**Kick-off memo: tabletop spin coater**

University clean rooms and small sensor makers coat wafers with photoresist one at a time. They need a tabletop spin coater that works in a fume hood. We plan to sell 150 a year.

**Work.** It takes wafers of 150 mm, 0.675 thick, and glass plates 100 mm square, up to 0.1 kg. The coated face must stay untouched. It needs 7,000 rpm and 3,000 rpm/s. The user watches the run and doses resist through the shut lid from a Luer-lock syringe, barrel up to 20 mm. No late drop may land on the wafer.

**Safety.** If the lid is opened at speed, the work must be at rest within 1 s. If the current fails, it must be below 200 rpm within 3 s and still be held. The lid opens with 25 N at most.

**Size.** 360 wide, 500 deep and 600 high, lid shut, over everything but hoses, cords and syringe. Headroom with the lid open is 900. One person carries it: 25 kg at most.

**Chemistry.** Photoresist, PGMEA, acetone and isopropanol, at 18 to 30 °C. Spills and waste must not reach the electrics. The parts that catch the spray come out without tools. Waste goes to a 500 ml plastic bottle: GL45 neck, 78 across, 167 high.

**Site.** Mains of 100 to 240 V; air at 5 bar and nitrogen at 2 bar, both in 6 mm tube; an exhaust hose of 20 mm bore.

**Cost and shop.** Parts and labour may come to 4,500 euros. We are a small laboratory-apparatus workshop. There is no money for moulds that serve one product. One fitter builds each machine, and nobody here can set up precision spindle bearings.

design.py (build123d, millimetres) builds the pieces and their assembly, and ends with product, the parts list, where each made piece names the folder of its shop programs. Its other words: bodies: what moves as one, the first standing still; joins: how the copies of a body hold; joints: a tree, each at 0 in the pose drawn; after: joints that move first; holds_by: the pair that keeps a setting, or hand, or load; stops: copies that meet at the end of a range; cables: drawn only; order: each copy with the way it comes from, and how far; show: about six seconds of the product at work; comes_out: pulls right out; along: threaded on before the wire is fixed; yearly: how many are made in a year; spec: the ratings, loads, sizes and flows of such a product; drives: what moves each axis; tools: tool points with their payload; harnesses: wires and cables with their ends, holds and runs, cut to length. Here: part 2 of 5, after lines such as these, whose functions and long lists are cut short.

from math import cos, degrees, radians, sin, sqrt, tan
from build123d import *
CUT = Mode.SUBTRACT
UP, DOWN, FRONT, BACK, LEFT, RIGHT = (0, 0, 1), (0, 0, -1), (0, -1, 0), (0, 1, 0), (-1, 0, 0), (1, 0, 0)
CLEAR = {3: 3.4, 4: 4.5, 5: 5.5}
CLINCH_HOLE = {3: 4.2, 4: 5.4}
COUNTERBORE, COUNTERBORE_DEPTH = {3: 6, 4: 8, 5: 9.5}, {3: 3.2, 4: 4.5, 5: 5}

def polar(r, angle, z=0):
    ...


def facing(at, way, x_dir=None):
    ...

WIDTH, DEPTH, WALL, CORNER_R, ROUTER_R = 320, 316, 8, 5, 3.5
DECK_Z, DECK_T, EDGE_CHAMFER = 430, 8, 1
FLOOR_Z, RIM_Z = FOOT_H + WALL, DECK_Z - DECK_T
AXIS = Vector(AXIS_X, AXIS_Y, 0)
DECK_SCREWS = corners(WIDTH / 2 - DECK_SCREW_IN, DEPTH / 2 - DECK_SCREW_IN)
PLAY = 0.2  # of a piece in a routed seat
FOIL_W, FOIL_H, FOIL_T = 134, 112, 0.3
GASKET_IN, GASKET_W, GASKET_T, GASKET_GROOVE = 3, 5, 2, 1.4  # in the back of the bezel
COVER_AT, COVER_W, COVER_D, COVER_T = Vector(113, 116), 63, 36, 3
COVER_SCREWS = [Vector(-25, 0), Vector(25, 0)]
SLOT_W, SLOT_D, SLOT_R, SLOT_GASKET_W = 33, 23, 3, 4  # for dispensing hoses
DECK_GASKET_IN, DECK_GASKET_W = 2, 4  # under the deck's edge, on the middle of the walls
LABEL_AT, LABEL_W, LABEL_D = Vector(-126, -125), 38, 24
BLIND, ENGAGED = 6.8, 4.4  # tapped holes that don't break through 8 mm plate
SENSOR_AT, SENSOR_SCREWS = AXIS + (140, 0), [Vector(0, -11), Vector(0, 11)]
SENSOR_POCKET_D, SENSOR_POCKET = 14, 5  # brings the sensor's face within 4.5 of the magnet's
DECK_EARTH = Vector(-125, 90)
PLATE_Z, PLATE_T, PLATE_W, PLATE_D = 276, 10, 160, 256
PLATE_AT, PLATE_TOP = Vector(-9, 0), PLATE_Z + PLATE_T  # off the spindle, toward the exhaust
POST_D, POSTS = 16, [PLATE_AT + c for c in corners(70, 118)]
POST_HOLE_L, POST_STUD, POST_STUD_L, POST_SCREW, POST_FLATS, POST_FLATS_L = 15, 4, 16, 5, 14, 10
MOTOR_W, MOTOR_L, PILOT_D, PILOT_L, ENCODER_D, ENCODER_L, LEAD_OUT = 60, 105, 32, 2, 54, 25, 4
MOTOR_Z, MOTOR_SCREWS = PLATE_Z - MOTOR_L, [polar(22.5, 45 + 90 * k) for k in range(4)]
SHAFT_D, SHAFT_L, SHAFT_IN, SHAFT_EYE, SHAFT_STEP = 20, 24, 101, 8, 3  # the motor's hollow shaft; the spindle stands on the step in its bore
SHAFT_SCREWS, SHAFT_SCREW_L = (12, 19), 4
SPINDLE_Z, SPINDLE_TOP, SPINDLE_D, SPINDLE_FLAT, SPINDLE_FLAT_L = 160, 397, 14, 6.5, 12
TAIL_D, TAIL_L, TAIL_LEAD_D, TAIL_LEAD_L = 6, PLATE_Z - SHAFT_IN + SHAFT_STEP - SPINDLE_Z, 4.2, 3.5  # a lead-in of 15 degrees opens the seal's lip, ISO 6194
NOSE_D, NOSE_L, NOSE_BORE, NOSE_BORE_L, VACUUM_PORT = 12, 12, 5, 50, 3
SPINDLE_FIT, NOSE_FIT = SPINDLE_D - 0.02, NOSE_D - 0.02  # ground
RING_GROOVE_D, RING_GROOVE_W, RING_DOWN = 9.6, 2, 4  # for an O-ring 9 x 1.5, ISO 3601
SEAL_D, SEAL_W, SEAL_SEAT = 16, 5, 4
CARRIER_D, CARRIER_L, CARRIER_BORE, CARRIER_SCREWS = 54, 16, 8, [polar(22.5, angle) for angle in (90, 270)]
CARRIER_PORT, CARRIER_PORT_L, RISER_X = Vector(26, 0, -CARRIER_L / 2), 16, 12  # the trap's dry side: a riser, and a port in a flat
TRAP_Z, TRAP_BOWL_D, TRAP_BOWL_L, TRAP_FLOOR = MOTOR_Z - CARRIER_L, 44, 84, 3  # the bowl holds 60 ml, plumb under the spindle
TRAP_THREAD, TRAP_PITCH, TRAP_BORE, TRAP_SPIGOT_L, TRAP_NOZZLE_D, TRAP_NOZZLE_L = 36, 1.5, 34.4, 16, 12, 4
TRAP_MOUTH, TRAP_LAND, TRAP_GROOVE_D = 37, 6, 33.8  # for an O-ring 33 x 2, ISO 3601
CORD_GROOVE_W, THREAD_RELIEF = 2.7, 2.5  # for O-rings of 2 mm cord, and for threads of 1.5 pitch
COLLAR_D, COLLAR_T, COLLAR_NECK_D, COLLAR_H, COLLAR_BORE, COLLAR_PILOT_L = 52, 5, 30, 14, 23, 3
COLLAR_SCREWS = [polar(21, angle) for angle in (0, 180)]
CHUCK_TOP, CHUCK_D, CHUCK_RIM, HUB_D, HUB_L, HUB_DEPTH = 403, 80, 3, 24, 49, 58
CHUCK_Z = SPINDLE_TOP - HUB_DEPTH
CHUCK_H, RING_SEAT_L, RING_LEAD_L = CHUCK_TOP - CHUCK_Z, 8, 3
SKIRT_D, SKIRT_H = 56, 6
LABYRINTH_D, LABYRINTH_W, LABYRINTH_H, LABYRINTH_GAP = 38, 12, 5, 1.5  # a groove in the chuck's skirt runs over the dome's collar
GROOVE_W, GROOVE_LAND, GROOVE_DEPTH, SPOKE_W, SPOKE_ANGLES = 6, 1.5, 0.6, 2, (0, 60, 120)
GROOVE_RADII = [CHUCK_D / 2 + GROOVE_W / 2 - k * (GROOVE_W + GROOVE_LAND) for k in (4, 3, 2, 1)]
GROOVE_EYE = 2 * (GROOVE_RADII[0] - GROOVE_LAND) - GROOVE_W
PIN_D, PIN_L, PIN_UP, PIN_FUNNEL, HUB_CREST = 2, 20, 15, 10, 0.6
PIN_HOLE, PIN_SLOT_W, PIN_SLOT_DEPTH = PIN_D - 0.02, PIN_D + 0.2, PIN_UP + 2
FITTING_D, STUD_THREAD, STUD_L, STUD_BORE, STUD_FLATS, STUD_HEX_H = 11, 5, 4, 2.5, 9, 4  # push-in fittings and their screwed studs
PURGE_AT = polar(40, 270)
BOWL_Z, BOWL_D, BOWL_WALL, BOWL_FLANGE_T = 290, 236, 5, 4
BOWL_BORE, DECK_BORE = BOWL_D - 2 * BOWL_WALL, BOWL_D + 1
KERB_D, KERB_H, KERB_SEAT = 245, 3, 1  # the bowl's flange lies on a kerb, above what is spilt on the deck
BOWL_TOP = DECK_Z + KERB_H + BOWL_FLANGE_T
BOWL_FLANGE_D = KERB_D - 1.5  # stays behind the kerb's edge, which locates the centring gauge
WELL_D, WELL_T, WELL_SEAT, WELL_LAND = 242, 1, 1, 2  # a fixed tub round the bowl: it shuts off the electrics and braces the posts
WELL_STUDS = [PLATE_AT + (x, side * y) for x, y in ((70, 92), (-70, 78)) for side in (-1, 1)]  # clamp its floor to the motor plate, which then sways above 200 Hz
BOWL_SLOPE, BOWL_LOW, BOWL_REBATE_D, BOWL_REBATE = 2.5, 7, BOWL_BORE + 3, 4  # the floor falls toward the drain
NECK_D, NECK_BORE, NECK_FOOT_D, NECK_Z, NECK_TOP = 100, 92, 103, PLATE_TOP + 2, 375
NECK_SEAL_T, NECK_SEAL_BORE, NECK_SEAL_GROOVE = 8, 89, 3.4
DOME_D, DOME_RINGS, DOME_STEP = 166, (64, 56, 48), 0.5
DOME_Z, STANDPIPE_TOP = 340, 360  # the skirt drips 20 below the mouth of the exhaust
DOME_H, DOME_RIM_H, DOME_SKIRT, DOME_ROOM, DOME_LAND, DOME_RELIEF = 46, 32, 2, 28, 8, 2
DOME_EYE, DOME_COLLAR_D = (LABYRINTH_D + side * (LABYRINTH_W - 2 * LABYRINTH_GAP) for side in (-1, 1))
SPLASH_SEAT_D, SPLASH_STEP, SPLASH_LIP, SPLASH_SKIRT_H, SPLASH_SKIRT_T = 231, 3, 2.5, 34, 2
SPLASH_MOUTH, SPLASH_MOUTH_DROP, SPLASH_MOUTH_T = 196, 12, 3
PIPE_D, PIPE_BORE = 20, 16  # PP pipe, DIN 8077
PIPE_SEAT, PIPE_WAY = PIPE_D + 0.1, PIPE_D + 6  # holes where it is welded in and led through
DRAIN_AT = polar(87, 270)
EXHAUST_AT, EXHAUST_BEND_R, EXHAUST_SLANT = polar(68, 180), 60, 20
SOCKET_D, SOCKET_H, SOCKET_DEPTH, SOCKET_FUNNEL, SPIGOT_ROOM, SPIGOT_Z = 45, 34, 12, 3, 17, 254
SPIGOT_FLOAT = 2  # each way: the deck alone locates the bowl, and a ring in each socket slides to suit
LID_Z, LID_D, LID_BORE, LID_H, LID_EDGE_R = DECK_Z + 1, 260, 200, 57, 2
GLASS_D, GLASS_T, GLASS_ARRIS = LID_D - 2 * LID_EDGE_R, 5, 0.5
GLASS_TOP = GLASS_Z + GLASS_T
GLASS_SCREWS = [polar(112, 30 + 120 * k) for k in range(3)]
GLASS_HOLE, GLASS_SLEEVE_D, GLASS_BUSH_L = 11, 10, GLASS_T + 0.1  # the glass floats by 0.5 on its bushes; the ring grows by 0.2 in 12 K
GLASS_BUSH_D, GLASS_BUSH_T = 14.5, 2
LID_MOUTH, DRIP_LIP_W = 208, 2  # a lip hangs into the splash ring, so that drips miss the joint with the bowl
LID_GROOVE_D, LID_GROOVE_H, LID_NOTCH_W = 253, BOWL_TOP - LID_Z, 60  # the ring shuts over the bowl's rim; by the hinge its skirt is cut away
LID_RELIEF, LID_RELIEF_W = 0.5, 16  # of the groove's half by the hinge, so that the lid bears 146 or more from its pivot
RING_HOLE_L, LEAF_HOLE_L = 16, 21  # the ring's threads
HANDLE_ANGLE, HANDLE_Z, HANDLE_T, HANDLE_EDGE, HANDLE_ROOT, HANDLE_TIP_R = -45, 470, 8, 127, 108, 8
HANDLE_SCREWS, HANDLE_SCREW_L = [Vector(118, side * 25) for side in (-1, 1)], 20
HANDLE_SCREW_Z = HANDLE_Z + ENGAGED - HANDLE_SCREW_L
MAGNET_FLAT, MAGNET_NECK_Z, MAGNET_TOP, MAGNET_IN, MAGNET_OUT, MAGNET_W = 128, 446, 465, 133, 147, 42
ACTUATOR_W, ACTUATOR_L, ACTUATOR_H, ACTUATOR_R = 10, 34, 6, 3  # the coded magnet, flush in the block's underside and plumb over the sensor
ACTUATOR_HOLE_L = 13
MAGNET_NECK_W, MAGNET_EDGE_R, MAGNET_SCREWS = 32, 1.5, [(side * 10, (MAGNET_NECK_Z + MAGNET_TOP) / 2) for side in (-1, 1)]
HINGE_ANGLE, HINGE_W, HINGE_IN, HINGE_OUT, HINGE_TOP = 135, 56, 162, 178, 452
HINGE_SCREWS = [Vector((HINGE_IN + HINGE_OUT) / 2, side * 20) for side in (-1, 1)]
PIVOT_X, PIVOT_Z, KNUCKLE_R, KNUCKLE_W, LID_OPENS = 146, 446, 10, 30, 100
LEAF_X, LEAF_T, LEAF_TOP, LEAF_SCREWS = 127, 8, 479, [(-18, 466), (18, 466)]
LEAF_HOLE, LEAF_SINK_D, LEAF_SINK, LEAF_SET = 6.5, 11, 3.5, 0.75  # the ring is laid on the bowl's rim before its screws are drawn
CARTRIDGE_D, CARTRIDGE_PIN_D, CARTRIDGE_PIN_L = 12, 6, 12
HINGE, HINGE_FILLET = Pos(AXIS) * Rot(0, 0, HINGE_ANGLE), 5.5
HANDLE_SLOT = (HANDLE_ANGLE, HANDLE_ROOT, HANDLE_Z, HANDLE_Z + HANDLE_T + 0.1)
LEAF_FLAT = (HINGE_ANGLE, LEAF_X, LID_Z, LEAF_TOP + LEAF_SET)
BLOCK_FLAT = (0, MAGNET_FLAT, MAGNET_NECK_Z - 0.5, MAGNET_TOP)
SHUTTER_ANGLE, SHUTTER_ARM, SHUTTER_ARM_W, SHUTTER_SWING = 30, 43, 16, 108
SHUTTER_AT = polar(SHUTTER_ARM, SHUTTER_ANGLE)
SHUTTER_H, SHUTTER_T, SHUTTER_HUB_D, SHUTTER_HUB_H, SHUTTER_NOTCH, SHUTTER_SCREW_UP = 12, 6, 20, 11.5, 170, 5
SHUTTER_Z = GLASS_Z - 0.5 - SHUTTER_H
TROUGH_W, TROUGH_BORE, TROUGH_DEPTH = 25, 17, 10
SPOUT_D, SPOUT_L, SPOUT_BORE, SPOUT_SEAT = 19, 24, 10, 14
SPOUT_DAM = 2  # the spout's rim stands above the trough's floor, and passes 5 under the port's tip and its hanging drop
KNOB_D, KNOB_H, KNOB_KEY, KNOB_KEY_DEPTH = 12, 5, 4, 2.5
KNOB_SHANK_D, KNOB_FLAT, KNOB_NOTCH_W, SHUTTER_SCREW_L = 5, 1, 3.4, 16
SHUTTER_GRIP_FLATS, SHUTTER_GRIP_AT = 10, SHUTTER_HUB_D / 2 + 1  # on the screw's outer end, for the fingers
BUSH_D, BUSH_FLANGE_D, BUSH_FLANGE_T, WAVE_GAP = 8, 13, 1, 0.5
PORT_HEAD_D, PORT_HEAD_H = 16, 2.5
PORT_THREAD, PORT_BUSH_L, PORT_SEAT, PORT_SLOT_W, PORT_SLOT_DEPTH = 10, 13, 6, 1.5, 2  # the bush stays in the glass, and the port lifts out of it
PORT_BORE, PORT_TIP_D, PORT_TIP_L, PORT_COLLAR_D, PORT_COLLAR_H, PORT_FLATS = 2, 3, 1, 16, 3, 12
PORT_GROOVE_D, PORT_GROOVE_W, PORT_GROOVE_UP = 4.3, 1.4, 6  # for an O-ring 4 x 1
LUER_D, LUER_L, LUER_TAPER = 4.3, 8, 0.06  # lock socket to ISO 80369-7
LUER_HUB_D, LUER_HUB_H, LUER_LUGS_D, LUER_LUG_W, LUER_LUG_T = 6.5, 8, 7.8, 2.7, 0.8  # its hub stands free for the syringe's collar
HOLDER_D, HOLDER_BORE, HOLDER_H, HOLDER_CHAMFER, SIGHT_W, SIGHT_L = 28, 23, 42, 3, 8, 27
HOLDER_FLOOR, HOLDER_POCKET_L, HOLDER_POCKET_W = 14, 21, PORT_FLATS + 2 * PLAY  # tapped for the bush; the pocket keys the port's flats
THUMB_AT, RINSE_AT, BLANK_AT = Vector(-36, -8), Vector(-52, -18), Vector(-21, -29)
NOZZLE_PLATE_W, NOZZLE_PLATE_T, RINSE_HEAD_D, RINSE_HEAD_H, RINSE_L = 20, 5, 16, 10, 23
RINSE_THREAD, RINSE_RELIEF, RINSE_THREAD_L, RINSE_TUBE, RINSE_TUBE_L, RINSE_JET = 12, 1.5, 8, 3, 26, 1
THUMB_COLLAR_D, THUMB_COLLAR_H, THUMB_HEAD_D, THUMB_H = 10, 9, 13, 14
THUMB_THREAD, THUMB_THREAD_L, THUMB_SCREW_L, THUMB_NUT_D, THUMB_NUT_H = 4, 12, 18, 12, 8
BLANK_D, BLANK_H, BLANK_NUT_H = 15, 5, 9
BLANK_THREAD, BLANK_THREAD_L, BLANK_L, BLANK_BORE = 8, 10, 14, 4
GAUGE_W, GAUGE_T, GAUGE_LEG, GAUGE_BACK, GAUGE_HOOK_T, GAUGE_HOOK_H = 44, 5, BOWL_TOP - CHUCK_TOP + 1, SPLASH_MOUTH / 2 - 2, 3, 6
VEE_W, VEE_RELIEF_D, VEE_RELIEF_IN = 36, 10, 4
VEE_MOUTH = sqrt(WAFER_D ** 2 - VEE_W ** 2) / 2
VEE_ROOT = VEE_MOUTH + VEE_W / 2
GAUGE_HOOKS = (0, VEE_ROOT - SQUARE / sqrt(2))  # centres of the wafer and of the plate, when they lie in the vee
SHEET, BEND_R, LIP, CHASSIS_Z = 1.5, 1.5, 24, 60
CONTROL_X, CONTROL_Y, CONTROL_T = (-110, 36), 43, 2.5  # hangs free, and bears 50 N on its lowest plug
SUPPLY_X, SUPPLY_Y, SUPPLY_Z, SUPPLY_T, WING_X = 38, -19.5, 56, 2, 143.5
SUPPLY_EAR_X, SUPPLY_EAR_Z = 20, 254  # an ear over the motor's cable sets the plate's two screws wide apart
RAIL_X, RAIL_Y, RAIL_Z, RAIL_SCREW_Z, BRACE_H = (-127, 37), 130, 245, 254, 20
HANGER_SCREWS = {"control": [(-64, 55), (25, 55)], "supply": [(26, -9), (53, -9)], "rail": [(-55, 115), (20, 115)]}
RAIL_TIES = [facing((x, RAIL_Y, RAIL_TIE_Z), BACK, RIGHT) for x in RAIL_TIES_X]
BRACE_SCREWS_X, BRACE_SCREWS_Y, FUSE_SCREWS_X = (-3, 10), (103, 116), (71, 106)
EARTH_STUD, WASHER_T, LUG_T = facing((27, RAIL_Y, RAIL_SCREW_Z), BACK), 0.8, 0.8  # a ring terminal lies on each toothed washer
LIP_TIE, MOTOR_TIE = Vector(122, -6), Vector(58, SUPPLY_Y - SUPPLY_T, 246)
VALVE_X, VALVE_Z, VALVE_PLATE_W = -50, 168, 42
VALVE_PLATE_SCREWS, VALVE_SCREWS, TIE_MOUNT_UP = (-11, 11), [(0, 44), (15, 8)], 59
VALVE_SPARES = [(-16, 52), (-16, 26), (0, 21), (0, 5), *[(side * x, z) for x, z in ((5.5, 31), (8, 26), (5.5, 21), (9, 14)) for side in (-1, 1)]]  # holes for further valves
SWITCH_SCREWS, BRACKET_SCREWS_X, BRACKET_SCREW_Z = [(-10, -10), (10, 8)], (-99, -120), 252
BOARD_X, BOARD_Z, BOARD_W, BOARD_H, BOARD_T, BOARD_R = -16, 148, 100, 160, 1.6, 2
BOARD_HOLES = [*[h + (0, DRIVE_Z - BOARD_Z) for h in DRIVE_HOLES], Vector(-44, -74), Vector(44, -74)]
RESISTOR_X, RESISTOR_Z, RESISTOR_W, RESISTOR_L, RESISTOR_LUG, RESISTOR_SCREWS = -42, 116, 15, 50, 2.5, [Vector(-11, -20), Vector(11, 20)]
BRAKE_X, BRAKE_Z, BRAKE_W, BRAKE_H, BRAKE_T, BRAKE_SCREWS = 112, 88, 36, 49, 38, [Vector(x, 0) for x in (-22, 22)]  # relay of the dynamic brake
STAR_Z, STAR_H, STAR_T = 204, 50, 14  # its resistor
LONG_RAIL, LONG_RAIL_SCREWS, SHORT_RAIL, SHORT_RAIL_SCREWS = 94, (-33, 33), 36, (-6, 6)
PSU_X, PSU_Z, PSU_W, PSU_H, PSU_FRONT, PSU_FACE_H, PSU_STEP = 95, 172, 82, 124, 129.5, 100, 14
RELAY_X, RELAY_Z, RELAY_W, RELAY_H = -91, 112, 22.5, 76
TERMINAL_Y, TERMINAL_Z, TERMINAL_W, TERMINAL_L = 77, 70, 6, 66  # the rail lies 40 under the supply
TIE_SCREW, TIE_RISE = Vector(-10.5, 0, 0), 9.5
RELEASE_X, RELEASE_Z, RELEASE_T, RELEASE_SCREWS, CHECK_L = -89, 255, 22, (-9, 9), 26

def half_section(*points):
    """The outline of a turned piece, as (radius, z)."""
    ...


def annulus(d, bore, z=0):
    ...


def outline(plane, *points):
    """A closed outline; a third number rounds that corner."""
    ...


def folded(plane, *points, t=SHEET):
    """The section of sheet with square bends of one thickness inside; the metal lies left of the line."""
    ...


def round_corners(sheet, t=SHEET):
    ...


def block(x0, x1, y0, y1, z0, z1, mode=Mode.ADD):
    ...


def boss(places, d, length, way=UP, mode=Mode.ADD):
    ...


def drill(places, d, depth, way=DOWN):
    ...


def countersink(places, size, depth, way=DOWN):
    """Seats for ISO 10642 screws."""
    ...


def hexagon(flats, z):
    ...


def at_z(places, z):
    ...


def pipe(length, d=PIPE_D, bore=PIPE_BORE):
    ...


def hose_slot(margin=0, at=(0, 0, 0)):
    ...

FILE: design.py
def deck_gasket_face(spare=0):
    with BuildSketch() as s:
        for inset, mode in ((DECK_GASKET_IN - spare, Mode.ADD), (DECK_GASKET_IN + DECK_GASKET_W + spare, CUT)):
            RectangleRounded(WIDTH - 2 * inset, DEPTH - 2 * inset, ROUTER_R, mode=mode)
    return s.sketch


def make_deck():
    with BuildPart() as p:
        with BuildSketch():
            RectangleRounded(WIDTH, DEPTH, CORNER_R)
        extrude(amount=DECK_T)
        chamfer(p.edges().group_by(Axis.Z)[-1], EDGE_CHAMFER)
        with Locations(AXIS + (0, 0, DECK_T)):
            CounterBoreHole(DECK_BORE / 2, KERB_D / 2 + PLAY, KERB_SEAT, DECK_T)
        drill([AXIS], WELL_D + 2 * PLAY, WELL_SEAT, UP)
        extrude(hose_slot(at=COVER_AT), DECK_T, mode=CUT)
        extrude(hose_slot(SLOT_GASKET_W + PLAY, COVER_AT + (0, 0, DECK_T)), -GASKET_GROOVE, mode=CUT)
        countersink(at_z(DECK_SCREWS, DECK_T), 5, DECK_T)
        drill([COVER_AT + s for s in at_z(COVER_SCREWS, DECK_T)], 4, BLIND)
        drill([(HINGE * Pos(s)).position for s in HINGE_SCREWS], 5, DECK_T, UP)
        drill([AXIS + s for s in POSTS], POST_STUD, BLIND, UP)
        drill([SENSOR_AT + s for s in SENSOR_SCREWS], 3, BLIND, UP)
        drill([SENSOR_AT], SENSOR_POCKET_D, SENSOR_POCKET, UP)
        drill([DECK_EARTH], 4, BLIND, UP)
        extrude(deck_gasket_face(PLAY), GASKET_GROOVE, mode=CUT)
    return p.part


def make_kerb():  # laser-welded tight to the deck, all round its bore
    return pipe(KERB_SEAT + KERB_H, KERB_D, DECK_BORE)


def make_well_wall():  # rolled, and laser-welded tight to the deck and to its floor
    return pipe(RIM_Z + WELL_SEAT - PLATE_TOP - WELL_T, WELL_D, WELL_D - 2 * WELL_T)


def make_well_floor():  # the neck seal fills its eye; what drips on it with the bowl out can leave only into the sockets
    with BuildPart() as p:
        extrude(annulus(WELL_D + 2 * WELL_LAND, NECK_FOOT_D), WELL_T)
        drill([DRAIN_AT, EXHAUST_AT], PIPE_D + 2 * SPIGOT_FLOAT, WELL_T, UP)
        drill(WELL_STUDS, 4, WELL_T, UP)
    return p.part


def make_deck_gasket():  # closed-cell PE foam; keeps what runs over the deck's edge out of the cabinet
    with BuildPart() as p:
        extrude(deck_gasket_face(), -GASKET_T)
    return p.part


def make_slot_gasket():  # closed-cell PE foam
    with BuildPart() as p:
        extrude(hose_slot(SLOT_GASKET_W), GASKET_T)
        extrude(hose_slot(), GASKET_T, mode=CUT)
    return p.part


def make_slot_cover():
    with BuildPart() as p:
        with BuildSketch():
            RectangleRounded(COVER_W, COVER_D, 3)
        extrude(amount=COVER_T)
        drill(COVER_SCREWS, CLEAR[4], COVER_T, UP)
    return p.part


def make_deck_label():
    with BuildPart() as p:
        with BuildSketch():
            RectangleRounded(LABEL_W, LABEL_D, 3)
        extrude(amount=FOIL_T)
    return p.part


def make_post():
    length = RIM_Z - PLATE_TOP
    with BuildPart() as p:
        with BuildSketch():
            Circle(POST_D / 2)
        extrude(amount=length)
        chamfer(p.edges().filter_by(GeomType.CIRCLE), 0.5)
        drill([(0, 0, 0)], POST_SCREW, POST_HOLE_L, UP)
        drill([(0, 0, length)], POST_STUD, POST_HOLE_L)
        with PolarLocations(POST_FLATS / 2, 6):  # for a spanner, which has little swing beside the well
            block(0, POST_D, -POST_D, POST_D, length - POST_FLATS_L, length, CUT)
    return p.part


def make_motor_plate():
    with BuildPart() as p:
        with BuildSketch(), Locations(PLATE_AT):
            RectangleRounded(PLATE_W, PLATE_D, 3)
        extrude(amount=PLATE_T)
        drill([(0, 0, 0)], PILOT_D, PLATE_T, UP)  # centres the motor, H7
        drill([DRAIN_AT, EXHAUST_AT], PIPE_WAY, PLATE_T, UP)
        drill(COLLAR_SCREWS, 3, PLATE_T, UP)
        drill([PURGE_AT], STUD_THREAD, PLATE_T, UP)
        extrude(annulus(NECK_FOOT_D + PLAY, NECK_SEAL_BORE - PLAY, PLATE_T), -NECK_SEAL_GROOVE, mode=CUT)
        drill([Vector(s) - AXIS for pair in HANGER_SCREWS.values() for s in pair], 4, PLATE_T, UP)
        drill(WELL_STUDS, CLEAR[5], PLATE_T, UP)  # wide, for the scatter of the welded well
        countersink(at_z(MOTOR_SCREWS, PLATE_T), 4, PLATE_T)
        countersink(POSTS, POST_SCREW, PLATE_T, UP)
    return p.part


def make_spindle():  # goes through the motor's shaft; hollow from the nose to the tail, which is hardened for the seal
    top, flat = SPINDLE_TOP - SPINDLE_Z, PLATE_Z + sum(SHAFT_SCREWS) / 2 - SPINDLE_Z
    tail, body, nose, port, bore = TAIL_D / 2, SPINDLE_FIT / 2, NOSE_FIT / 2, VACUUM_PORT / 2, NOSE_BORE / 2
    with BuildPart() as p:
        revolve(half_section((port, 0), (TAIL_LEAD_D / 2, 0), (tail, TAIL_LEAD_L), (tail, TAIL_L), (body - 0.4, TAIL_L), (body, TAIL_L + 1),
                             (body, top - NOSE_L - 1), (body - 0.4, top - NOSE_L), (nose, top - NOSE_L), (nose, top - 1), (nose - 0.4, top),
                             (bore, top), (bore, top - NOSE_BORE_L), (port, top - NOSE_BORE_L - 0.4)), Axis.Z)
        for d, z, width in ((TAIL_D, TAIL_L, -1), (NOSE_D, top - NOSE_L, 1)):  # reliefs for the grinding wheel
            extrude(annulus(d + 1, d - 0.5, z), width, mode=CUT)
        extrude(annulus(SPINDLE_D, RING_GROOVE_D, top - RING_DOWN), RING_GROOVE_W / 2, both=True, mode=CUT)
        drill([(0, -SPINDLE_D / 2, CHUCK_Z + PIN_UP - SPINDLE_Z)], PIN_HOLE, SPINDLE_D, BACK)
        block(SPINDLE_FLAT, SPINDLE_D, -SPINDLE_D, SPINDLE_D, flat - SPINDLE_FLAT_L / 2, flat + SPINDLE_FLAT_L / 2, CUT)
    return p.part


def make_seal_carrier():
    """Head of the liquid trap: what comes down the spindle falls from its nozzle into the bowl, and the vacuum is drawn off above."""
    out, pilot, seat, room, nozzle = CARRIER_D / 2, SHAFT_D / 2 - 0.015, SEAL_D / 2, CARRIER_BORE / 2, TRAP_NOZZLE_D / 2
    land, crest, step, foot = TRAP_MOUTH / 2 - 0.1, TRAP_THREAD / 2, -CARRIER_L - TRAP_LAND, -CARRIER_L - TRAP_SPIGOT_L
    with BuildPart() as p:
        revolve(half_section((room, foot - TRAP_NOZZLE_L), (nozzle - 1, foot - TRAP_NOZZLE_L), (nozzle, foot), (crest - 1, foot), (crest, foot + 1), (crest, step), (land, step),
                             (land, -CARRIER_L), (out - 0.5, -CARRIER_L), (out, 0.5 - CARRIER_L), (out, 0), (pilot, 0), (pilot, PILOT_L - 0.4), (pilot - 0.4, PILOT_L),
                             (seat + 0.3, PILOT_L), (seat, PILOT_L - 0.8), (seat, -SEAL_SEAT), (room, -SEAL_SEAT)), Axis.Z)
        extrude(annulus(TRAP_MOUTH, TRAP_GROOVE_D, step + TRAP_LAND / 2), CORD_GROOVE_W / 2, both=True, mode=CUT)
        extrude(annulus(TRAP_MOUTH, TRAP_GROOVE_D, step), -THREAD_RELIEF, mode=CUT)
        block(CARRIER_PORT.X, CARRIER_D, -out, out, -CARRIER_L, 0, CUT)
        drill([CARRIER_PORT], STUD_THREAD, CARRIER_PORT_L, LEFT)
        drill([(RISER_X, 0, foot)], VACUUM_PORT, CARRIER_PORT.Z - foot, UP)
        with Locations(*[facing(s, DOWN) for s in at_z(CARRIER_SCREWS, -CARRIER_L)]):
            CounterBoreHole(CLEAR[3] / 2, COUNTERBORE[3] / 2, COUNTERBORE_DEPTH[3], CARRIER_L)
    return p.part


def make_trap_bowl():
    out, mouth, crest, bore, floor = TRAP_BOWL_D / 2, TRAP_MOUTH / 2, TRAP_THREAD / 2, TRAP_BORE / 2, TRAP_FLOOR - TRAP_BOWL_L
    step, foot = -TRAP_LAND - 1, -TRAP_SPIGOT_L - THREAD_RELIEF
    with BuildPart() as p:
        revolve(half_section((0, -TRAP_BOWL_L), (out - 1, -TRAP_BOWL_L), (out, 1 - TRAP_BOWL_L), (out, 0), (mouth + 0.5, 0), (mouth, -1.2), (mouth, step), (crest, step),
                             (crest, foot), (bore, foot), (bore, floor), (0, floor)), Axis.Z)
    return p.part


def make_drip_collar():  # keeps what drips on the plate out of the motor
    pilot, rim, neck, bore = PILOT_D / 2 - 0.05, COLLAR_D / 2, COLLAR_NECK_D / 2, COLLAR_BORE / 2
    with BuildPart() as p:
        revolve(half_section((bore, -COLLAR_PILOT_L), (pilot - 0.5, -COLLAR_PILOT_L), (pilot, 0.5 - COLLAR_PILOT_L), (pilot, 0), (rim, 0), (rim, COLLAR_T - 0.5),
                             (rim - 0.5, COLLAR_T), (neck, COLLAR_T), (neck, COLLAR_H - 2), (neck - 2, COLLAR_H), (bore, COLLAR_H)), Axis.Z)
        countersink(at_z(COLLAR_SCREWS, COLLAR_T), 3, COLLAR_T)
    return p.part


def chuck_section():  # the hub is guided over its whole length, with 0.02 to 0.04 of play, and seats on the spindle's end
    hub, skirt, rim, bore, seat, port = HUB_D / 2, SKIRT_D / 2, CHUCK_D / 2, SPINDLE_D / 2, NOSE_D / 2, VACUUM_PORT / 2
    step = HUB_DEPTH - RING_SEAT_L
    return half_section((bore, 0), (hub, 0), (hub, HUB_L), (skirt, HUB_L), (skirt, HUB_L + SKIRT_H), (rim, CHUCK_H - CHUCK_RIM), (rim, CHUCK_H),
                        (port, CHUCK_H), (port, HUB_DEPTH), (seat, HUB_DEPTH), (seat, step), (bore, step - RING_LEAD_L))


def make_chuck():
    """For a wafer 150 x 0.675 to SEMI M1. Its overhang keeps the resist from the vacuum, and takes tweezers in place of lift pins."""
    hub, crest = HUB_D / 2, HUB_CREST / 2
    with BuildPart() as p:
        revolve(chuck_section(), Axis.Z)
        # drips leave the skirt outside the dome's eye, clear of the motor
        extrude(annulus(LABYRINTH_D + LABYRINTH_W, LABYRINTH_D - LABYRINTH_W, HUB_L), LABYRINTH_H, mode=CUT)
        for side in (-1, 1):  # ramps and a funnel turn the drive pin into its slot before the O-ring grips
            extrude(outline(Plane.YZ, (side * crest, 0), (side * (crest + hub), 0), (side * (crest + hub), hub)), HUB_D, both=True, mode=CUT)
        extrude(outline(Plane.XZ, (-PIN_FUNNEL, 0), (PIN_FUNNEL, 0), (0, PIN_FUNNEL)), HUB_D, both=True, mode=CUT)
        block(-PIN_SLOT_W / 2, PIN_SLOT_W / 2, -HUB_D, HUB_D, 0, PIN_SLOT_DEPTH, CUT)
        with BuildSketch(Plane.XY.offset(CHUCK_H)):  # vacuum grooves
            for r in reversed(GROOVE_RADII):
                Circle(r + GROOVE_W / 2)
                Circle(r - GROOVE_W / 2, mode=CUT)
            Circle(GROOVE_EYE / 2)
            for angle in SPOKE_ANGLES:
                Rectangle(2 * GROOVE_RADII[-1], SPOKE_W, rotation=angle)
        extrude(amount=-GROOVE_DEPTH, mode=CUT)
    return p.part


def gauge_plan():
    with BuildSketch() as s:
        with Locations((GAUGE_HOOKS[-1], 0)):
            Circle(KERB_D / 2 + GAUGE_HOOK_T)
        with Locations((VEE_MOUTH, 0)):
            Rectangle(KERB_D, GAUGE_W, align=(Align.MIN, Align.CENTER), mode=Mode.INTERSECT)
            RegularPolygon(VEE_W / 2, 4, mode=CUT)
    return s.sketch


def make_centring_gauge():
    """Laid on the bowl's rim and slid in until a hook meets the kerb, its vee pushes a wafer by its edge, or a plate by its corner, onto the spindle's axis."""
    with BuildPart() as p:
        boss([(0, 0, 0)], 2 * GAUGE_BACK, GAUGE_LEG, DOWN)
        for centre in GAUGE_HOOKS:
            extrude(Pos(centre, 0) * annulus(KERB_D + 2 * GAUGE_HOOK_T, KERB_D), -GAUGE_HOOK_H)
        extrude(gauge_plan(), GAUGE_T)
        extrude(gauge_plan(), GAUGE_LEG, both=True, mode=Mode.INTERSECT)
        with BuildSketch():
            SlotCenterPoint((VEE_MOUTH, 0), (VEE_ROOT - VEE_RELIEF_IN, 0), VEE_RELIEF_D)  # frees the plate's corner
        extrude(amount=GAUGE_LEG, both=True, mode=CUT)
    return p.part


def make_neck_seal():  # soft EPDM foam, 4 kPa: 7 of the bowl's 12 N squeeze it by 26 to 39%
    return pipe(NECK_SEAL_T, NECK_FOOT_D, NECK_SEAL_BORE)


# Bowl: welded PP, lifts out as one


def make_bowl_wall():
    top, seat, out, bore = BOWL_TOP - BOWL_Z, DECK_Z + KERB_H - BOWL_Z, BOWL_D / 2, BOWL_BORE / 2
    with BuildPart() as p:
        revolve(half_section((bore, BOWL_REBATE), (BOWL_REBATE_D / 2, BOWL_REBATE), (BOWL_REBATE_D / 2, 0), (out - 1, 0), (out, 2), (out, seat),
                             (BOWL_FLANGE_D / 2, seat), (BOWL_FLANGE_D / 2, top), (SPLASH_SEAT_D / 2, top), (SPLASH_SEAT_D / 2, top - SPLASH_STEP),
                             (bore, top - SPLASH_STEP)), Axis.Z)
    return p.part


def make_bowl_floor():  # a shallow cone round the drain; the wall stands on its ledge
    fall = BOWL_BORE * tan(radians(BOWL_SLOPE))
    with BuildPart() as p:
        extrude(annulus(BOWL_BORE - 0.1, NECK_D + 0.1), BOWL_LOW + fall)
        extrude(annulus(BOWL_REBATE_D - 0.1, NECK_D + 0.1), BOWL_REBATE)
        with Locations(DRAIN_AT + (0, 0, BOWL_LOW)):
            Cone(1, 1 + BOWL_BORE, fall, align=(Align.CENTER, Align.CENTER, Align.MIN), mode=CUT)
        drill([DRAIN_AT], PIPE_BORE, BOWL_LOW + fall, UP)
        drill([DRAIN_AT], PIPE_SEAT, BOWL_REBATE, UP)
        drill([EXHAUST_AT], PIPE_SEAT, BOWL_LOW + fall, UP)
    return p.part


def make_bowl_neck():  # its foot stands on the foam seal
    with BuildPart() as p:
        extrude(annulus(NECK_D, NECK_BORE), NECK_TOP - NECK_Z)
        extrude(annulus(NECK_FOOT_D, NECK_BORE), BOWL_Z - NECK_Z)
        chamfer(p.edges().group_by(Axis.Z)[-1], 0.5)
    return p.part


def spigot(length):
    """A pipe with a lead-in for its socket's seal."""
    with BuildPart() as p:
        revolve(half_section((PIPE_BORE / 2, 0), (PIPE_D / 2 - 1.5, 0), (PIPE_D / 2, 4), (PIPE_D / 2, length), (PIPE_BORE / 2, length)), Axis.Z)
    return p.part


def make_bowl_spigot():  # the drain
    return spigot(BOWL_Z + BOWL_REBATE - SPIGOT_Z)


def make_standpipe():  # draws the vapour off under the dome; it goes through the floor, and is welded from below once the neck's seam is shut
    return spigot(STANDPIPE_TOP - SPIGOT_Z)


def make_dome():
    rim, neck, collar, eye = DOME_D / 2, NECK_D / 2 + 0.15, DOME_COLLAR_D / 2, DOME_EYE / 2
    seat, top = NECK_TOP - DOME_Z, DOME_H + LABYRINTH_H
    rings = [(r, DOME_RIM_H + (DOME_H - DOME_RIM_H) * (rim - r) / (rim - collar) + step) for r in DOME_RINGS for step in (0, DOME_STEP)]  # steps that drain outward
    with BuildPart() as p:
        revolve(half_section((rim - DOME_SKIRT, 0), (rim, 0), (rim, DOME_RIM_H), *rings, (collar, DOME_H), (collar, top), (eye, top),
                             (eye, seat + DOME_RELIEF), (neck - DOME_LAND, seat + DOME_RELIEF), (neck - DOME_LAND, seat), (neck, seat),
                             (neck, DOME_ROOM + 1), (neck + 1, DOME_ROOM), (rim - DOME_SKIRT, DOME_ROOM)), Axis.Z)
    return p.part


def make_splash_ring():  # turns the spray downward
    lip, skirt, mouth = SPLASH_SEAT_D / 2 - 0.25, BOWL_BORE / 2 - 0.5, SPLASH_MOUTH / 2
    with BuildPart() as p:
        revolve(half_section((skirt - SPLASH_SKIRT_T, -SPLASH_SKIRT_H), (skirt, -SPLASH_SKIRT_H), (skirt, 0), (lip, 0), (lip, SPLASH_LIP), (skirt, SPLASH_LIP),
                             (mouth, -SPLASH_MOUTH_DROP), (mouth, -SPLASH_MOUTH_DROP - SPLASH_MOUTH_T)), Axis.Z)
    return p.part


# Lid


def rim_groove():
    return annulus(LID_GROOVE_D, LID_MOUTH + 2 * DRIP_LIP_W)


def relief_path(middle=HINGE_ANGLE):
    with BuildLine(mode=Mode.PRIVATE) as way:
        CenterArc((0, 0), (BOWL_BORE + BOWL_FLANGE_D) / 4, middle - 90, 180)
    return way.wire()


def make_lid_ring():
    out, bore, mouth = LID_D / 2, LID_BORE / 2, LID_MOUTH / 2
    with BuildPart() as p:
        revolve(outline(Plane.XZ, (mouth, 0), (out, 0, LID_EDGE_R), (out, LID_H, LID_EDGE_R), (bore, LID_H), (bore, LID_H / 2)), Axis.Z)
        extrude(rim_groove(), LID_GROOVE_H, mode=CUT)
        with BuildSketch():
            SlotArc(relief_path(), LID_RELIEF_W)
        extrude(amount=LID_GROOVE_H + LID_RELIEF, mode=CUT)
        with Locations(Rot(0, 0, HINGE_ANGLE)):
            block(BOWL_BORE / 2, out + 1, -LID_NOTCH_W / 2, LID_NOTCH_W / 2, 0, LID_GROOVE_H, CUT)
        drill(at_z(GLASS_SCREWS, LID_H), 5, RING_HOLE_L)
        for angle, root, low, high in (HANDLE_SLOT, LEAF_FLAT, BLOCK_FLAT):
            with Locations(Pos(0, 0, -LID_Z) * Rot(0, 0, angle)):
                block(root, out + 1, -out, out, low, high, CUT)
        with Locations(Pos(0, 0, -LID_Z) * Rot(0, 0, HANDLE_ANGLE)):
            drill(at_z(HANDLE_SCREWS, LID_Z), CLEAR[4], HANDLE_Z - LID_Z, UP)
            drill(at_z(HANDLE_SCREWS, LID_Z), COUNTERBORE[4], HANDLE_SCREW_Z - LID_Z, UP)
        with Locations(Pos(0, 0, -LID_Z) * Rot(0, 0, HINGE_ANGLE)):
            drill([(LEAF_X, y, z) for y, z in LEAF_SCREWS], 5, LEAF_HOLE_L, LEFT)
        with Locations((0, 0, -LID_Z)):
            drill([(MAGNET_FLAT, y, z) for y, z in MAGNET_SCREWS], 4, RING_HOLE_L, LEFT)
    return p.part

def make_lid_glass():  # drilled before it is toughened; the holes keep two thicknesses from the edge and from each other
    with BuildPart() as p:
        with BuildSketch():
            Circle(GLASS_D / 2)
        extrude(amount=GLASS_T)
        chamfer(p.edges().filter_by(GeomType.CIRCLE), GLASS_ARRIS)
        drill(GLASS_SCREWS, GLASS_HOLE, GLASS_T, UP)
        for place, d in (((0, 0), PORT_THREAD + 0.5), (SHUTTER_AT, BUSH_D), (THUMB_AT, 5), (RINSE_AT, RINSE_THREAD + 0.5), (BLANK_AT, BLANK_THREAD + 0.5)):
            drill([place], d, GLASS_T, UP)
    return p.part


def make_glass_bush():  # its sleeve stands on the ring, so that the screw doesn't load the glass
    rim, sleeve = GLASS_BUSH_D / 2, GLASS_SLEEVE_D / 2
    with BuildPart() as p:
        revolve(half_section((0, -GLASS_BUSH_L), (sleeve, -GLASS_BUSH_L), (sleeve, 0), (rim, 0), (rim, GLASS_BUSH_T - 0.5), (rim - 0.5, GLASS_BUSH_T), (0, GLASS_BUSH_T)), Axis.Z)
        countersink([(0, 0, GLASS_BUSH_T)], 5, GLASS_BUSH_L + GLASS_BUSH_T)
    return p.part


def make_handle():
    tip = HANDLE_EDGE * sqrt(2)
    with BuildPart() as p:
        extrude(outline(Plane.XY, (HANDLE_ROOT, HANDLE_ROOT - tip, 1.5), (tip, 0, HANDLE_TIP_R), (HANDLE_ROOT, tip - HANDLE_ROOT, 1.5)), HANDLE_T, UP)
        chamfer(p.edges().filter_by(Plane.XY), EDGE_CHAMFER)
        drill(HANDLE_SCREWS, 4, BLIND, UP)
    return p.part


def actuator_face(spare=0):
    with BuildSketch() as s:
        RectangleRounded(ACTUATOR_W + spare, ACTUATOR_L + spare, ACTUATOR_R)
    return s.sketch


def make_magnet_block():
    half, top = (MAGNET_OUT - MAGNET_IN) / 2, MAGNET_TOP - LID_Z
    neck = MAGNET_IN - MAGNET_FLAT
    with BuildPart() as p:
        with BuildSketch():
            RectangleRounded(2 * half, MAGNET_W, MAGNET_EDGE_R)
        extrude(amount=top)
        block(-half - neck, -half, -MAGNET_NECK_W / 2, MAGNET_NECK_W / 2, MAGNET_NECK_Z - LID_Z, top)
        with Locations(*[facing((half, y, z - LID_Z), RIGHT) for y, z in MAGNET_SCREWS]):
            CounterBoreHole(CLEAR[4] / 2, COUNTERBORE[4] / 2, COUNTERBORE_DEPTH[4], 2 * half + neck)
        extrude(actuator_face(PLAY), ACTUATOR_H, mode=CUT)  # magnet's pocket
        drill(at_z(SENSOR_SCREWS, ACTUATOR_H), 3, ACTUATOR_HOLE_L, UP)
    return p.part


def make_hinge_base():
    inner, outer, bottom, top = HINGE_IN - PIVOT_X, HINGE_OUT - PIVOT_X, DECK_Z - PIVOT_Z, HINGE_TOP - PIVOT_Z
    with BuildPart() as p:
        with BuildSketch(Plane.XZ):
            Polygon((-KNUCKLE_R, bottom), (outer, bottom), (outer, top), (inner, top), (inner, 0), (-KNUCKLE_R, 0), align=None)
            Circle(KNUCKLE_R)
        extrude(amount=HINGE_W / 2, both=True)
        with BuildSketch(Plane.XY.offset(bottom)):
            RectangleRounded(2 * inner, KNUCKLE_W, HINGE_FILLET)
        extrude(amount=KNUCKLE_R - bottom, mode=CUT)
        with Locations(Rot(0, LID_OPENS, 0)):  # the land on which the open leaf stops
            block(LEAF_X - PIVOT_X, LEAF_X + LEAF_T - PIVOT_X, -HINGE_W, HINGE_W, inner, 2 * outer, CUT)
        drill([(0, -HINGE_W / 2, 0)], CARTRIDGE_D, HINGE_W, BACK)
        with Locations(*[s + (-PIVOT_X, 0, top) for s in HINGE_SCREWS]):
            CounterBoreHole(CLEAR[5] / 2, COUNTERBORE[5] / 2, COUNTERBORE_DEPTH[5], top - bottom)
    return p.part


def make_hinge_leaf():
    face, back, half = LEAF_X - PIVOT_X, LEAF_X + LEAF_T - PIVOT_X, KNUCKLE_W / 2 - 0.2
    wing, top = HINGE_W / 2 - 1, LEAF_TOP - PIVOT_Z
    with BuildPart() as p:
        with BuildSketch(Plane.XZ):
            Polygon((face, -KNUCKLE_R), (0, -KNUCKLE_R), (0, KNUCKLE_R), (face, KNUCKLE_R), align=None)
            Circle(KNUCKLE_R)
        extrude(amount=half, both=True)
        roots = [(y, KNUCKLE_R, HINGE_FILLET) for y in (half, -half)]
        extrude(outline(Plane.YZ.offset(face), (half, 0), roots[0], (wing, KNUCKLE_R, 2), (wing, top, 2), (-wing, top, 2), (-wing, KNUCKLE_R, 2), roots[1], (-half, 0)), LEAF_T, RIGHT)
        drill([(0, -half, 0)], CARTRIDGE_PIN_D, 2 * half, BACK)
        with Locations(*[facing((back, y, z - PIVOT_Z), RIGHT) for y, z in LEAF_SCREWS]):
            CounterBoreHole(LEAF_HOLE / 2, LEAF_SINK_D / 2, LEAF_SINK, LEAF_T)
    return p.part


def make_shutter():
    """Swings under the glass: its spout lets the resist through, its trough catches drips."""
    play = degrees((TROUGH_BORE - PORT_HEAD_D) / 2 / SHUTTER_ARM)
    with BuildPart() as p:
        with BuildSketch():  # a narrow arm from hub to trough leaves the wafer in view
            SlotCenterPoint(polar(SHUTTER_ARM / 2, SHUTTER_SWING / 2), polar(SHUTTER_ARM, SHUTTER_SWING / 2), SHUTTER_ARM_W)
        extrude(amount=SHUTTER_T)
        with BuildSketch():
            with BuildLine(mode=Mode.PRIVATE):
                path = CenterArc((0, 0), SHUTTER_ARM, 0, SHUTTER_SWING)
                hollow = CenterArc((0, 0), SHUTTER_ARM, play, SHUTTER_SWING - 2 * play)
            SlotArc(path, TROUGH_W)
        extrude(amount=SHUTTER_H)
        with BuildSketch(Plane.XY.offset(SHUTTER_H)):
            SlotArc(hollow, TROUGH_BORE)
        extrude(amount=-TROUGH_DEPTH, mode=CUT)
        boss([(0, 0, 0)], SHUTTER_HUB_D, SHUTTER_HUB_H)
        drill([(SHUTTER_ARM, 0, 0)], SPOUT_SEAT, SHUTTER_H, UP)
        drill([(0, 0, 0)], KNOB_SHANK_D, SHUTTER_H, UP)
        drill([(0, 0, SHUTTER_SCREW_UP)], 3, SHUTTER_HUB_D / 2, polar(1, SHUTTER_NOTCH))
    return p.part


def make_shutter_spout():
    out, bore, plug, top = SPOUT_D / 2, SPOUT_BORE / 2, SPOUT_SEAT / 2 - 0.05, SHUTTER_H - TROUGH_DEPTH + SPOUT_DAM
    with BuildPart() as p:
        revolve(half_section((bore, -SPOUT_L), (out - 2, -SPOUT_L), (out, 2 - SPOUT_L), (out, 0), (plug, 0), (plug, top), (bore, top)), Axis.Z)
    return p.part


def make_shutter_knob():
    shank, head = KNOB_SHANK_D / 2 - 0.025, GLASS_TOP + BUSH_FLANGE_T + WAVE_GAP - SHUTTER_Z
    with BuildPart() as p:
        revolve(half_section((0, 0), (shank - 0.4, 0), (shank, 0.4), (shank, head), (KNOB_D / 2, head), (KNOB_D / 2, head + KNOB_H - 0.5),
                             (KNOB_D / 2 - 0.5, head + KNOB_H), (0, head + KNOB_H)), Axis.Z)
        extrude(hexagon(KNOB_KEY, head + KNOB_H), -KNOB_KEY_DEPTH, mode=CUT)
        with Locations((0, 0, SHUTTER_SCREW_UP)):  # the set screw stands in a notch, so that the shutter can't drop on the wafer
            block(KNOB_FLAT, KNOB_SHANK_D, -KNOB_SHANK_D, KNOB_SHANK_D, -KNOB_NOTCH_W / 2, KNOB_NOTCH_W / 2, CUT)
    return p.part


def make_shutter_grip():  # turns the shutter's screw without a key
    return nut(3, SHUTTER_GRIP_FLATS, KNOB_FLAT + SHUTTER_SCREW_L - SHUTTER_GRIP_AT)


def make_pivot_bush():
    with BuildPart() as p:
        extrude(annulus(BUSH_FLANGE_D, KNOB_SHANK_D), BUSH_FLANGE_T)
        extrude(annulus(BUSH_D - 0.1, KNOB_SHANK_D), 0.2 - GLASS_T)
    return p.part


def make_port_bush():  # its head stops the shutter; a screwdriver holds it from above while the holder is drawn tight
    shank, head, bore, top = PORT_THREAD / 2, PORT_HEAD_D / 2, PORT_SEAT / 2, PORT_BUSH_L
    with BuildPart() as p:
        revolve(half_section((bore, -PORT_HEAD_H), (head, -PORT_HEAD_H), (head, 0), (shank, 0), (shank, top - 0.6), (shank - 0.6, top), (bore + 0.4, top),
                             (bore + 0.4, top - PORT_SLOT_DEPTH - 0.5), (bore, top - PORT_SLOT_DEPTH - 1.5)), Axis.Z)
        block(-PORT_SLOT_W / 2, PORT_SLOT_W / 2, -head, head, top - PORT_SLOT_DEPTH, top, CUT)
    return p.part


def make_syringe_port():
    """The nozzle: it lifts out on its syringe, so that no resist is left to dry over the wafer."""
    floor, shank, collar, hub, bore = GLASS_T + HOLDER_FLOOR, PORT_SEAT / 2 - 0.05, PORT_COLLAR_D / 2, LUER_HUB_D / 2, PORT_BORE / 2
    top, seat, tip = floor + LUER_HUB_H, floor - PORT_COLLAR_H, -PORT_HEAD_H - PORT_TIP_L
    with BuildPart() as p:
        revolve(half_section((bore, tip), (PORT_TIP_D / 2, tip), (shank, 0), (shank, seat), (collar, seat), (collar, floor), (hub, floor), (hub, top),
                             (LUER_D / 2, top), ((LUER_D - LUER_TAPER * LUER_L) / 2, top - LUER_L), (bore, top - LUER_L - 0.5)), Axis.Z)
        extrude(annulus(PORT_SEAT, PORT_GROOVE_D, PORT_GROOVE_UP), PORT_GROOVE_W / 2, both=True, mode=CUT)
        with PolarLocations(PORT_FLATS / 2, 2):
            block(0, collar, -collar, collar, seat, floor, CUT)
        with BuildSketch(Plane.XY.offset(top)):
            Circle(LUER_LUGS_D / 2)
            Rectangle(LUER_LUG_W, LUER_LUGS_D, mode=Mode.INTERSECT)
            Circle(hub, mode=CUT)
        extrude(amount=-LUER_LUG_T)
    return p.part


def round_nut(d, thread, height):
    with BuildPart() as p:
        with BuildSketch():
            Circle(d / 2)
        extrude(amount=height)
        chamfer(p.edges().filter_by(GeomType.CIRCLE), 0.8)
        drill([(0, 0, 0)], thread, height, UP)
    return p.part


def make_syringe_holder():  # screws onto the port's bush, and so clamps it in the glass
    out, bore = HOLDER_D / 2, HOLDER_BORE / 2
    with BuildPart() as p:
        revolve(half_section((PORT_THREAD / 2, 0), (out - HOLDER_CHAMFER, 0), (out, HOLDER_CHAMFER), (out, HOLDER_H), (bore + 0.5, HOLDER_H),
                             (bore, HOLDER_H - 1), (bore, HOLDER_FLOOR), (PORT_THREAD / 2, HOLDER_FLOOR)), Axis.Z)
        with BuildSketch(Plane.XY.offset(HOLDER_FLOOR)):
            SlotOverall(HOLDER_POCKET_L, HOLDER_POCKET_W, rotation=90)
        extrude(amount=-PORT_COLLAR_H, mode=CUT)
        with BuildSketch(Plane.XZ), Locations((0, HOLDER_H)):
            SlotOverall(2 * SIGHT_L, SIGHT_W, rotation=90)  # sight slot for the syringe's scale
        extrude(amount=out, mode=CUT)
    return p.part


def make_nozzle_plate():
    span = RINSE_AT - THUMB_AT
    with BuildPart() as p:
        with BuildSketch():
            SlotCenterPoint(span * 0.7, span * 1.4, NOZZLE_PLATE_W)
        extrude(amount=NOZZLE_PLATE_T)
        drill([(0, 0, 0)], CLEAR[4], NOZZLE_PLATE_T, UP)
        drill([span], RINSE_THREAD, NOZZLE_PLATE_T, UP)
    return p.part


def make_rinse_nozzle():  # takes a solvent tube
    body, head, top, tip = RINSE_THREAD / 2, RINSE_HEAD_D / 2, RINSE_HEAD_H, -RINSE_L
    with BuildPart() as p:
        revolve(half_section((RINSE_JET / 2, tip), (2, tip), (body - 0.8, tip + 4), (body - 0.8, -RINSE_THREAD_L - 1), (body, -RINSE_THREAD_L), (body, 0), (head, 0),
                             (head, top - 2), (head - 1.5, top), (RINSE_TUBE / 2, top), (RINSE_TUBE / 2, top - RINSE_TUBE_L), (RINSE_JET / 2, top - RINSE_TUBE_L - 0.6)), Axis.Z)
        extrude(annulus(RINSE_THREAD + 1, RINSE_THREAD - 1.5), -RINSE_RELIEF, mode=CUT)
    return p.part


def make_thumb_screw():
    shank, collar, head = THUMB_THREAD / 2, THUMB_COLLAR_D / 2, THUMB_HEAD_D / 2
    with BuildPart() as p:
        revolve(half_section((0, -THUMB_SCREW_L), (shank - 0.5, -THUMB_SCREW_L), (shank, 0.5 - THUMB_SCREW_L), (shank, 0), (collar, 0), (collar, THUMB_COLLAR_H),
                             (head, THUMB_COLLAR_H), (head, THUMB_H - 0.5), (head - 0.5, THUMB_H), (0, THUMB_H)), Axis.Z)
        extrude(hexagon(KNOB_KEY, THUMB_H), -KNOB_KEY_DEPTH, mode=CUT)
    return p.part


def make_thumb_nut():
    return round_nut(THUMB_NUT_D, THUMB_THREAD, THUMB_NUT_H)


def make_spare_port():
    bore, shank, head = BLANK_BORE / 2, BLANK_THREAD / 2, BLANK_D / 2
    with BuildPart() as p:
        revolve(half_section((bore, -BLANK_L), (shank - 0.6, -BLANK_L), (shank, 0.6 - BLANK_L), (shank, 0), (head, 0), (head, BLANK_H - 1), (head - 1, BLANK_H), (bore, BLANK_H)), Axis.Z)
    return p.part


def make_spare_port_nut():
    return round_nut(BLANK_D, BLANK_THREAD, BLANK_NUT_H)


# Sheet metal under the motor plate, the first four with their origin on the plate's underside


def hung(x, y, z):
    return Vector(x, y, z - PLATE_Z)


def make_control_plate():
    y, t = CONTROL_Y, CONTROL_T
    with BuildPart() as p:
        extrude(folded(Plane.YZ.offset(CONTROL_X[0]), (y, CHASSIS_Z - PLATE_Z), (y, -t), (y + LIP, -t), t=t), CONTROL_X[1] - CONTROL_X[0], RIGHT)
        round_corners(p, t)
        drill(HANGER_SCREWS["control"], CLEAR[4], t)
        drill([*[hung(BOARD_X - h.X, y, BOARD_Z + h.Y) for h in BOARD_HOLES], *[hung(RELEASE_X + x, y, RELEASE_Z) for x in RELEASE_SCREWS]], CLINCH_HOLE[3], t, FRONT)
        drill([hung(RESISTOR_X + s.X, y, RESISTOR_Z + s.Y) for s in RESISTOR_SCREWS], CLINCH_HOLE[3], t, FRONT)
        drill([hung(RELAY_X + x, y, RELAY_Z) for x in SHORT_RAIL_SCREWS], CLINCH_HOLE[4], t, FRONT)
    return p.part


def make_supply_plate():
    y, t, bottom, shoulder = SUPPLY_Y, SUPPLY_T, SUPPLY_Z - PLATE_Z, WING_X - 8
    with BuildPart() as p:
        extrude(folded(Plane.YZ.offset(SUPPLY_EAR_X), (y, bottom), (y, -t), (y + LIP, -t), t=t), shoulder - SUPPLY_EAR_X, RIGHT)
        block(SUPPLY_EAR_X, SUPPLY_X, y - t, y, bottom, SUPPLY_EAR_Z - PLATE_Z, CUT)
        extrude(folded(Plane.XY.offset(bottom), (WING_X, RAIL_Y - 5), (WING_X, y), (shoulder, y), t=t), RAIL_Z + BRACE_H - SUPPLY_Z, UP)
        round_corners(p, t)
        drill(HANGER_SCREWS["supply"], CLEAR[4], t)
        drill([LIP_TIE + (side * 5, 0) for side in (-1, 1)], 4, t)  # for a cable tie
        drill([hung(*MOTOR_TIE + (0, 0, side * 5)) for side in (-1, 1)], 4, t, BACK)
        drill([hung(PSU_X + x, y, PSU_Z) for x in LONG_RAIL_SCREWS], CLINCH_HOLE[4], t, FRONT)
        drill([hung(BRAKE_X + s.X, y, z) for s in BRAKE_SCREWS for z in (BRAKE_Z, STAR_Z)], CLINCH_HOLE[3], t, FRONT)
        drill([hung(WING_X, TERMINAL_Y + along, TERMINAL_Z) for along in LONG_RAIL_SCREWS], CLINCH_HOLE[4], t, RIGHT)
        drill([hung(WING_X, along, RAIL_SCREW_Z) for along in BRACE_SCREWS_Y], CLEAR[4], t, RIGHT)
    return p.part


def make_cable_rail():
    with BuildPart() as p:
        extrude(folded(Plane.YZ.offset(RAIL_X[0]), (RAIL_Y, RAIL_Z - PLATE_Z), (RAIL_Y, 0), (RAIL_Y - LIP, 0)), RAIL_X[1] - RAIL_X[0], RIGHT)
        round_corners(p)
        drill(HANGER_SCREWS["rail"], CLEAR[4], SHEET)
        drill([hung(x, RAIL_Y, RAIL_SCREW_Z) for x in (*BRACE_SCREWS_X, *[VALVE_X + x for x in VALVE_PLATE_SCREWS])], CLEAR[4], SHEET, FRONT)
        drill([hung(x, RAIL_Y, BRACKET_SCREW_Z) for x in BRACKET_SCREWS_X], CLINCH_HOLE[4], SHEET, FRONT)
        drill([hung(*EARTH_STUD.position)], 4, SHEET, FRONT)
        drill([hung(*(mount * Pos(TIE_SCREW)).position) for mount in RAIL_TIES], CLEAR[3], SHEET, FRONT)
    return p.part


def make_brace():
    y = RAIL_Y - SHEET
    with BuildPart() as p:
        extrude(folded(Plane.XY.offset(RAIL_Z - PLATE_Z), (WING_X, BRACE_SCREWS_Y[0] - 8), (WING_X, y), (BRACE_SCREWS_X[0] - 8, y)), BRACE_H, UP)
        round_corners(p)
        drill([hung(x, y, RAIL_SCREW_Z) for x in BRACE_SCREWS_X], CLINCH_HOLE[4], SHEET, FRONT)
        drill([hung(WING_X, along, RAIL_SCREW_Z) for along in BRACE_SCREWS_Y], CLINCH_HOLE[4], SHEET, LEFT)
        drill([hung(x, y, RAIL_SCREW_Z) for x in FUSE_SCREWS_X], CLEAR[3], SHEET, FRONT)
    return p.part


def make_valve_plate():
    screws = RAIL_SCREW_Z - VALVE_Z
    with BuildPart() as p:
        with BuildSketch(Plane.XZ):
            RectangleRounded(VALVE_PLATE_W, screws + 9, 4, align=(Align.CENTER, Align.MIN))
        extrude(amount=SHEET)
        for places, d in ((VALVE_SPARES, 3), ([*VALVE_SCREWS, (0, TIE_MOUNT_UP)], CLEAR[3]), ([(x, screws) for x in VALVE_PLATE_SCREWS], CLINCH_HOLE[4])):
            drill([(x, 0, z) for x, z in places], d, SHEET, FRONT)
    return p.part
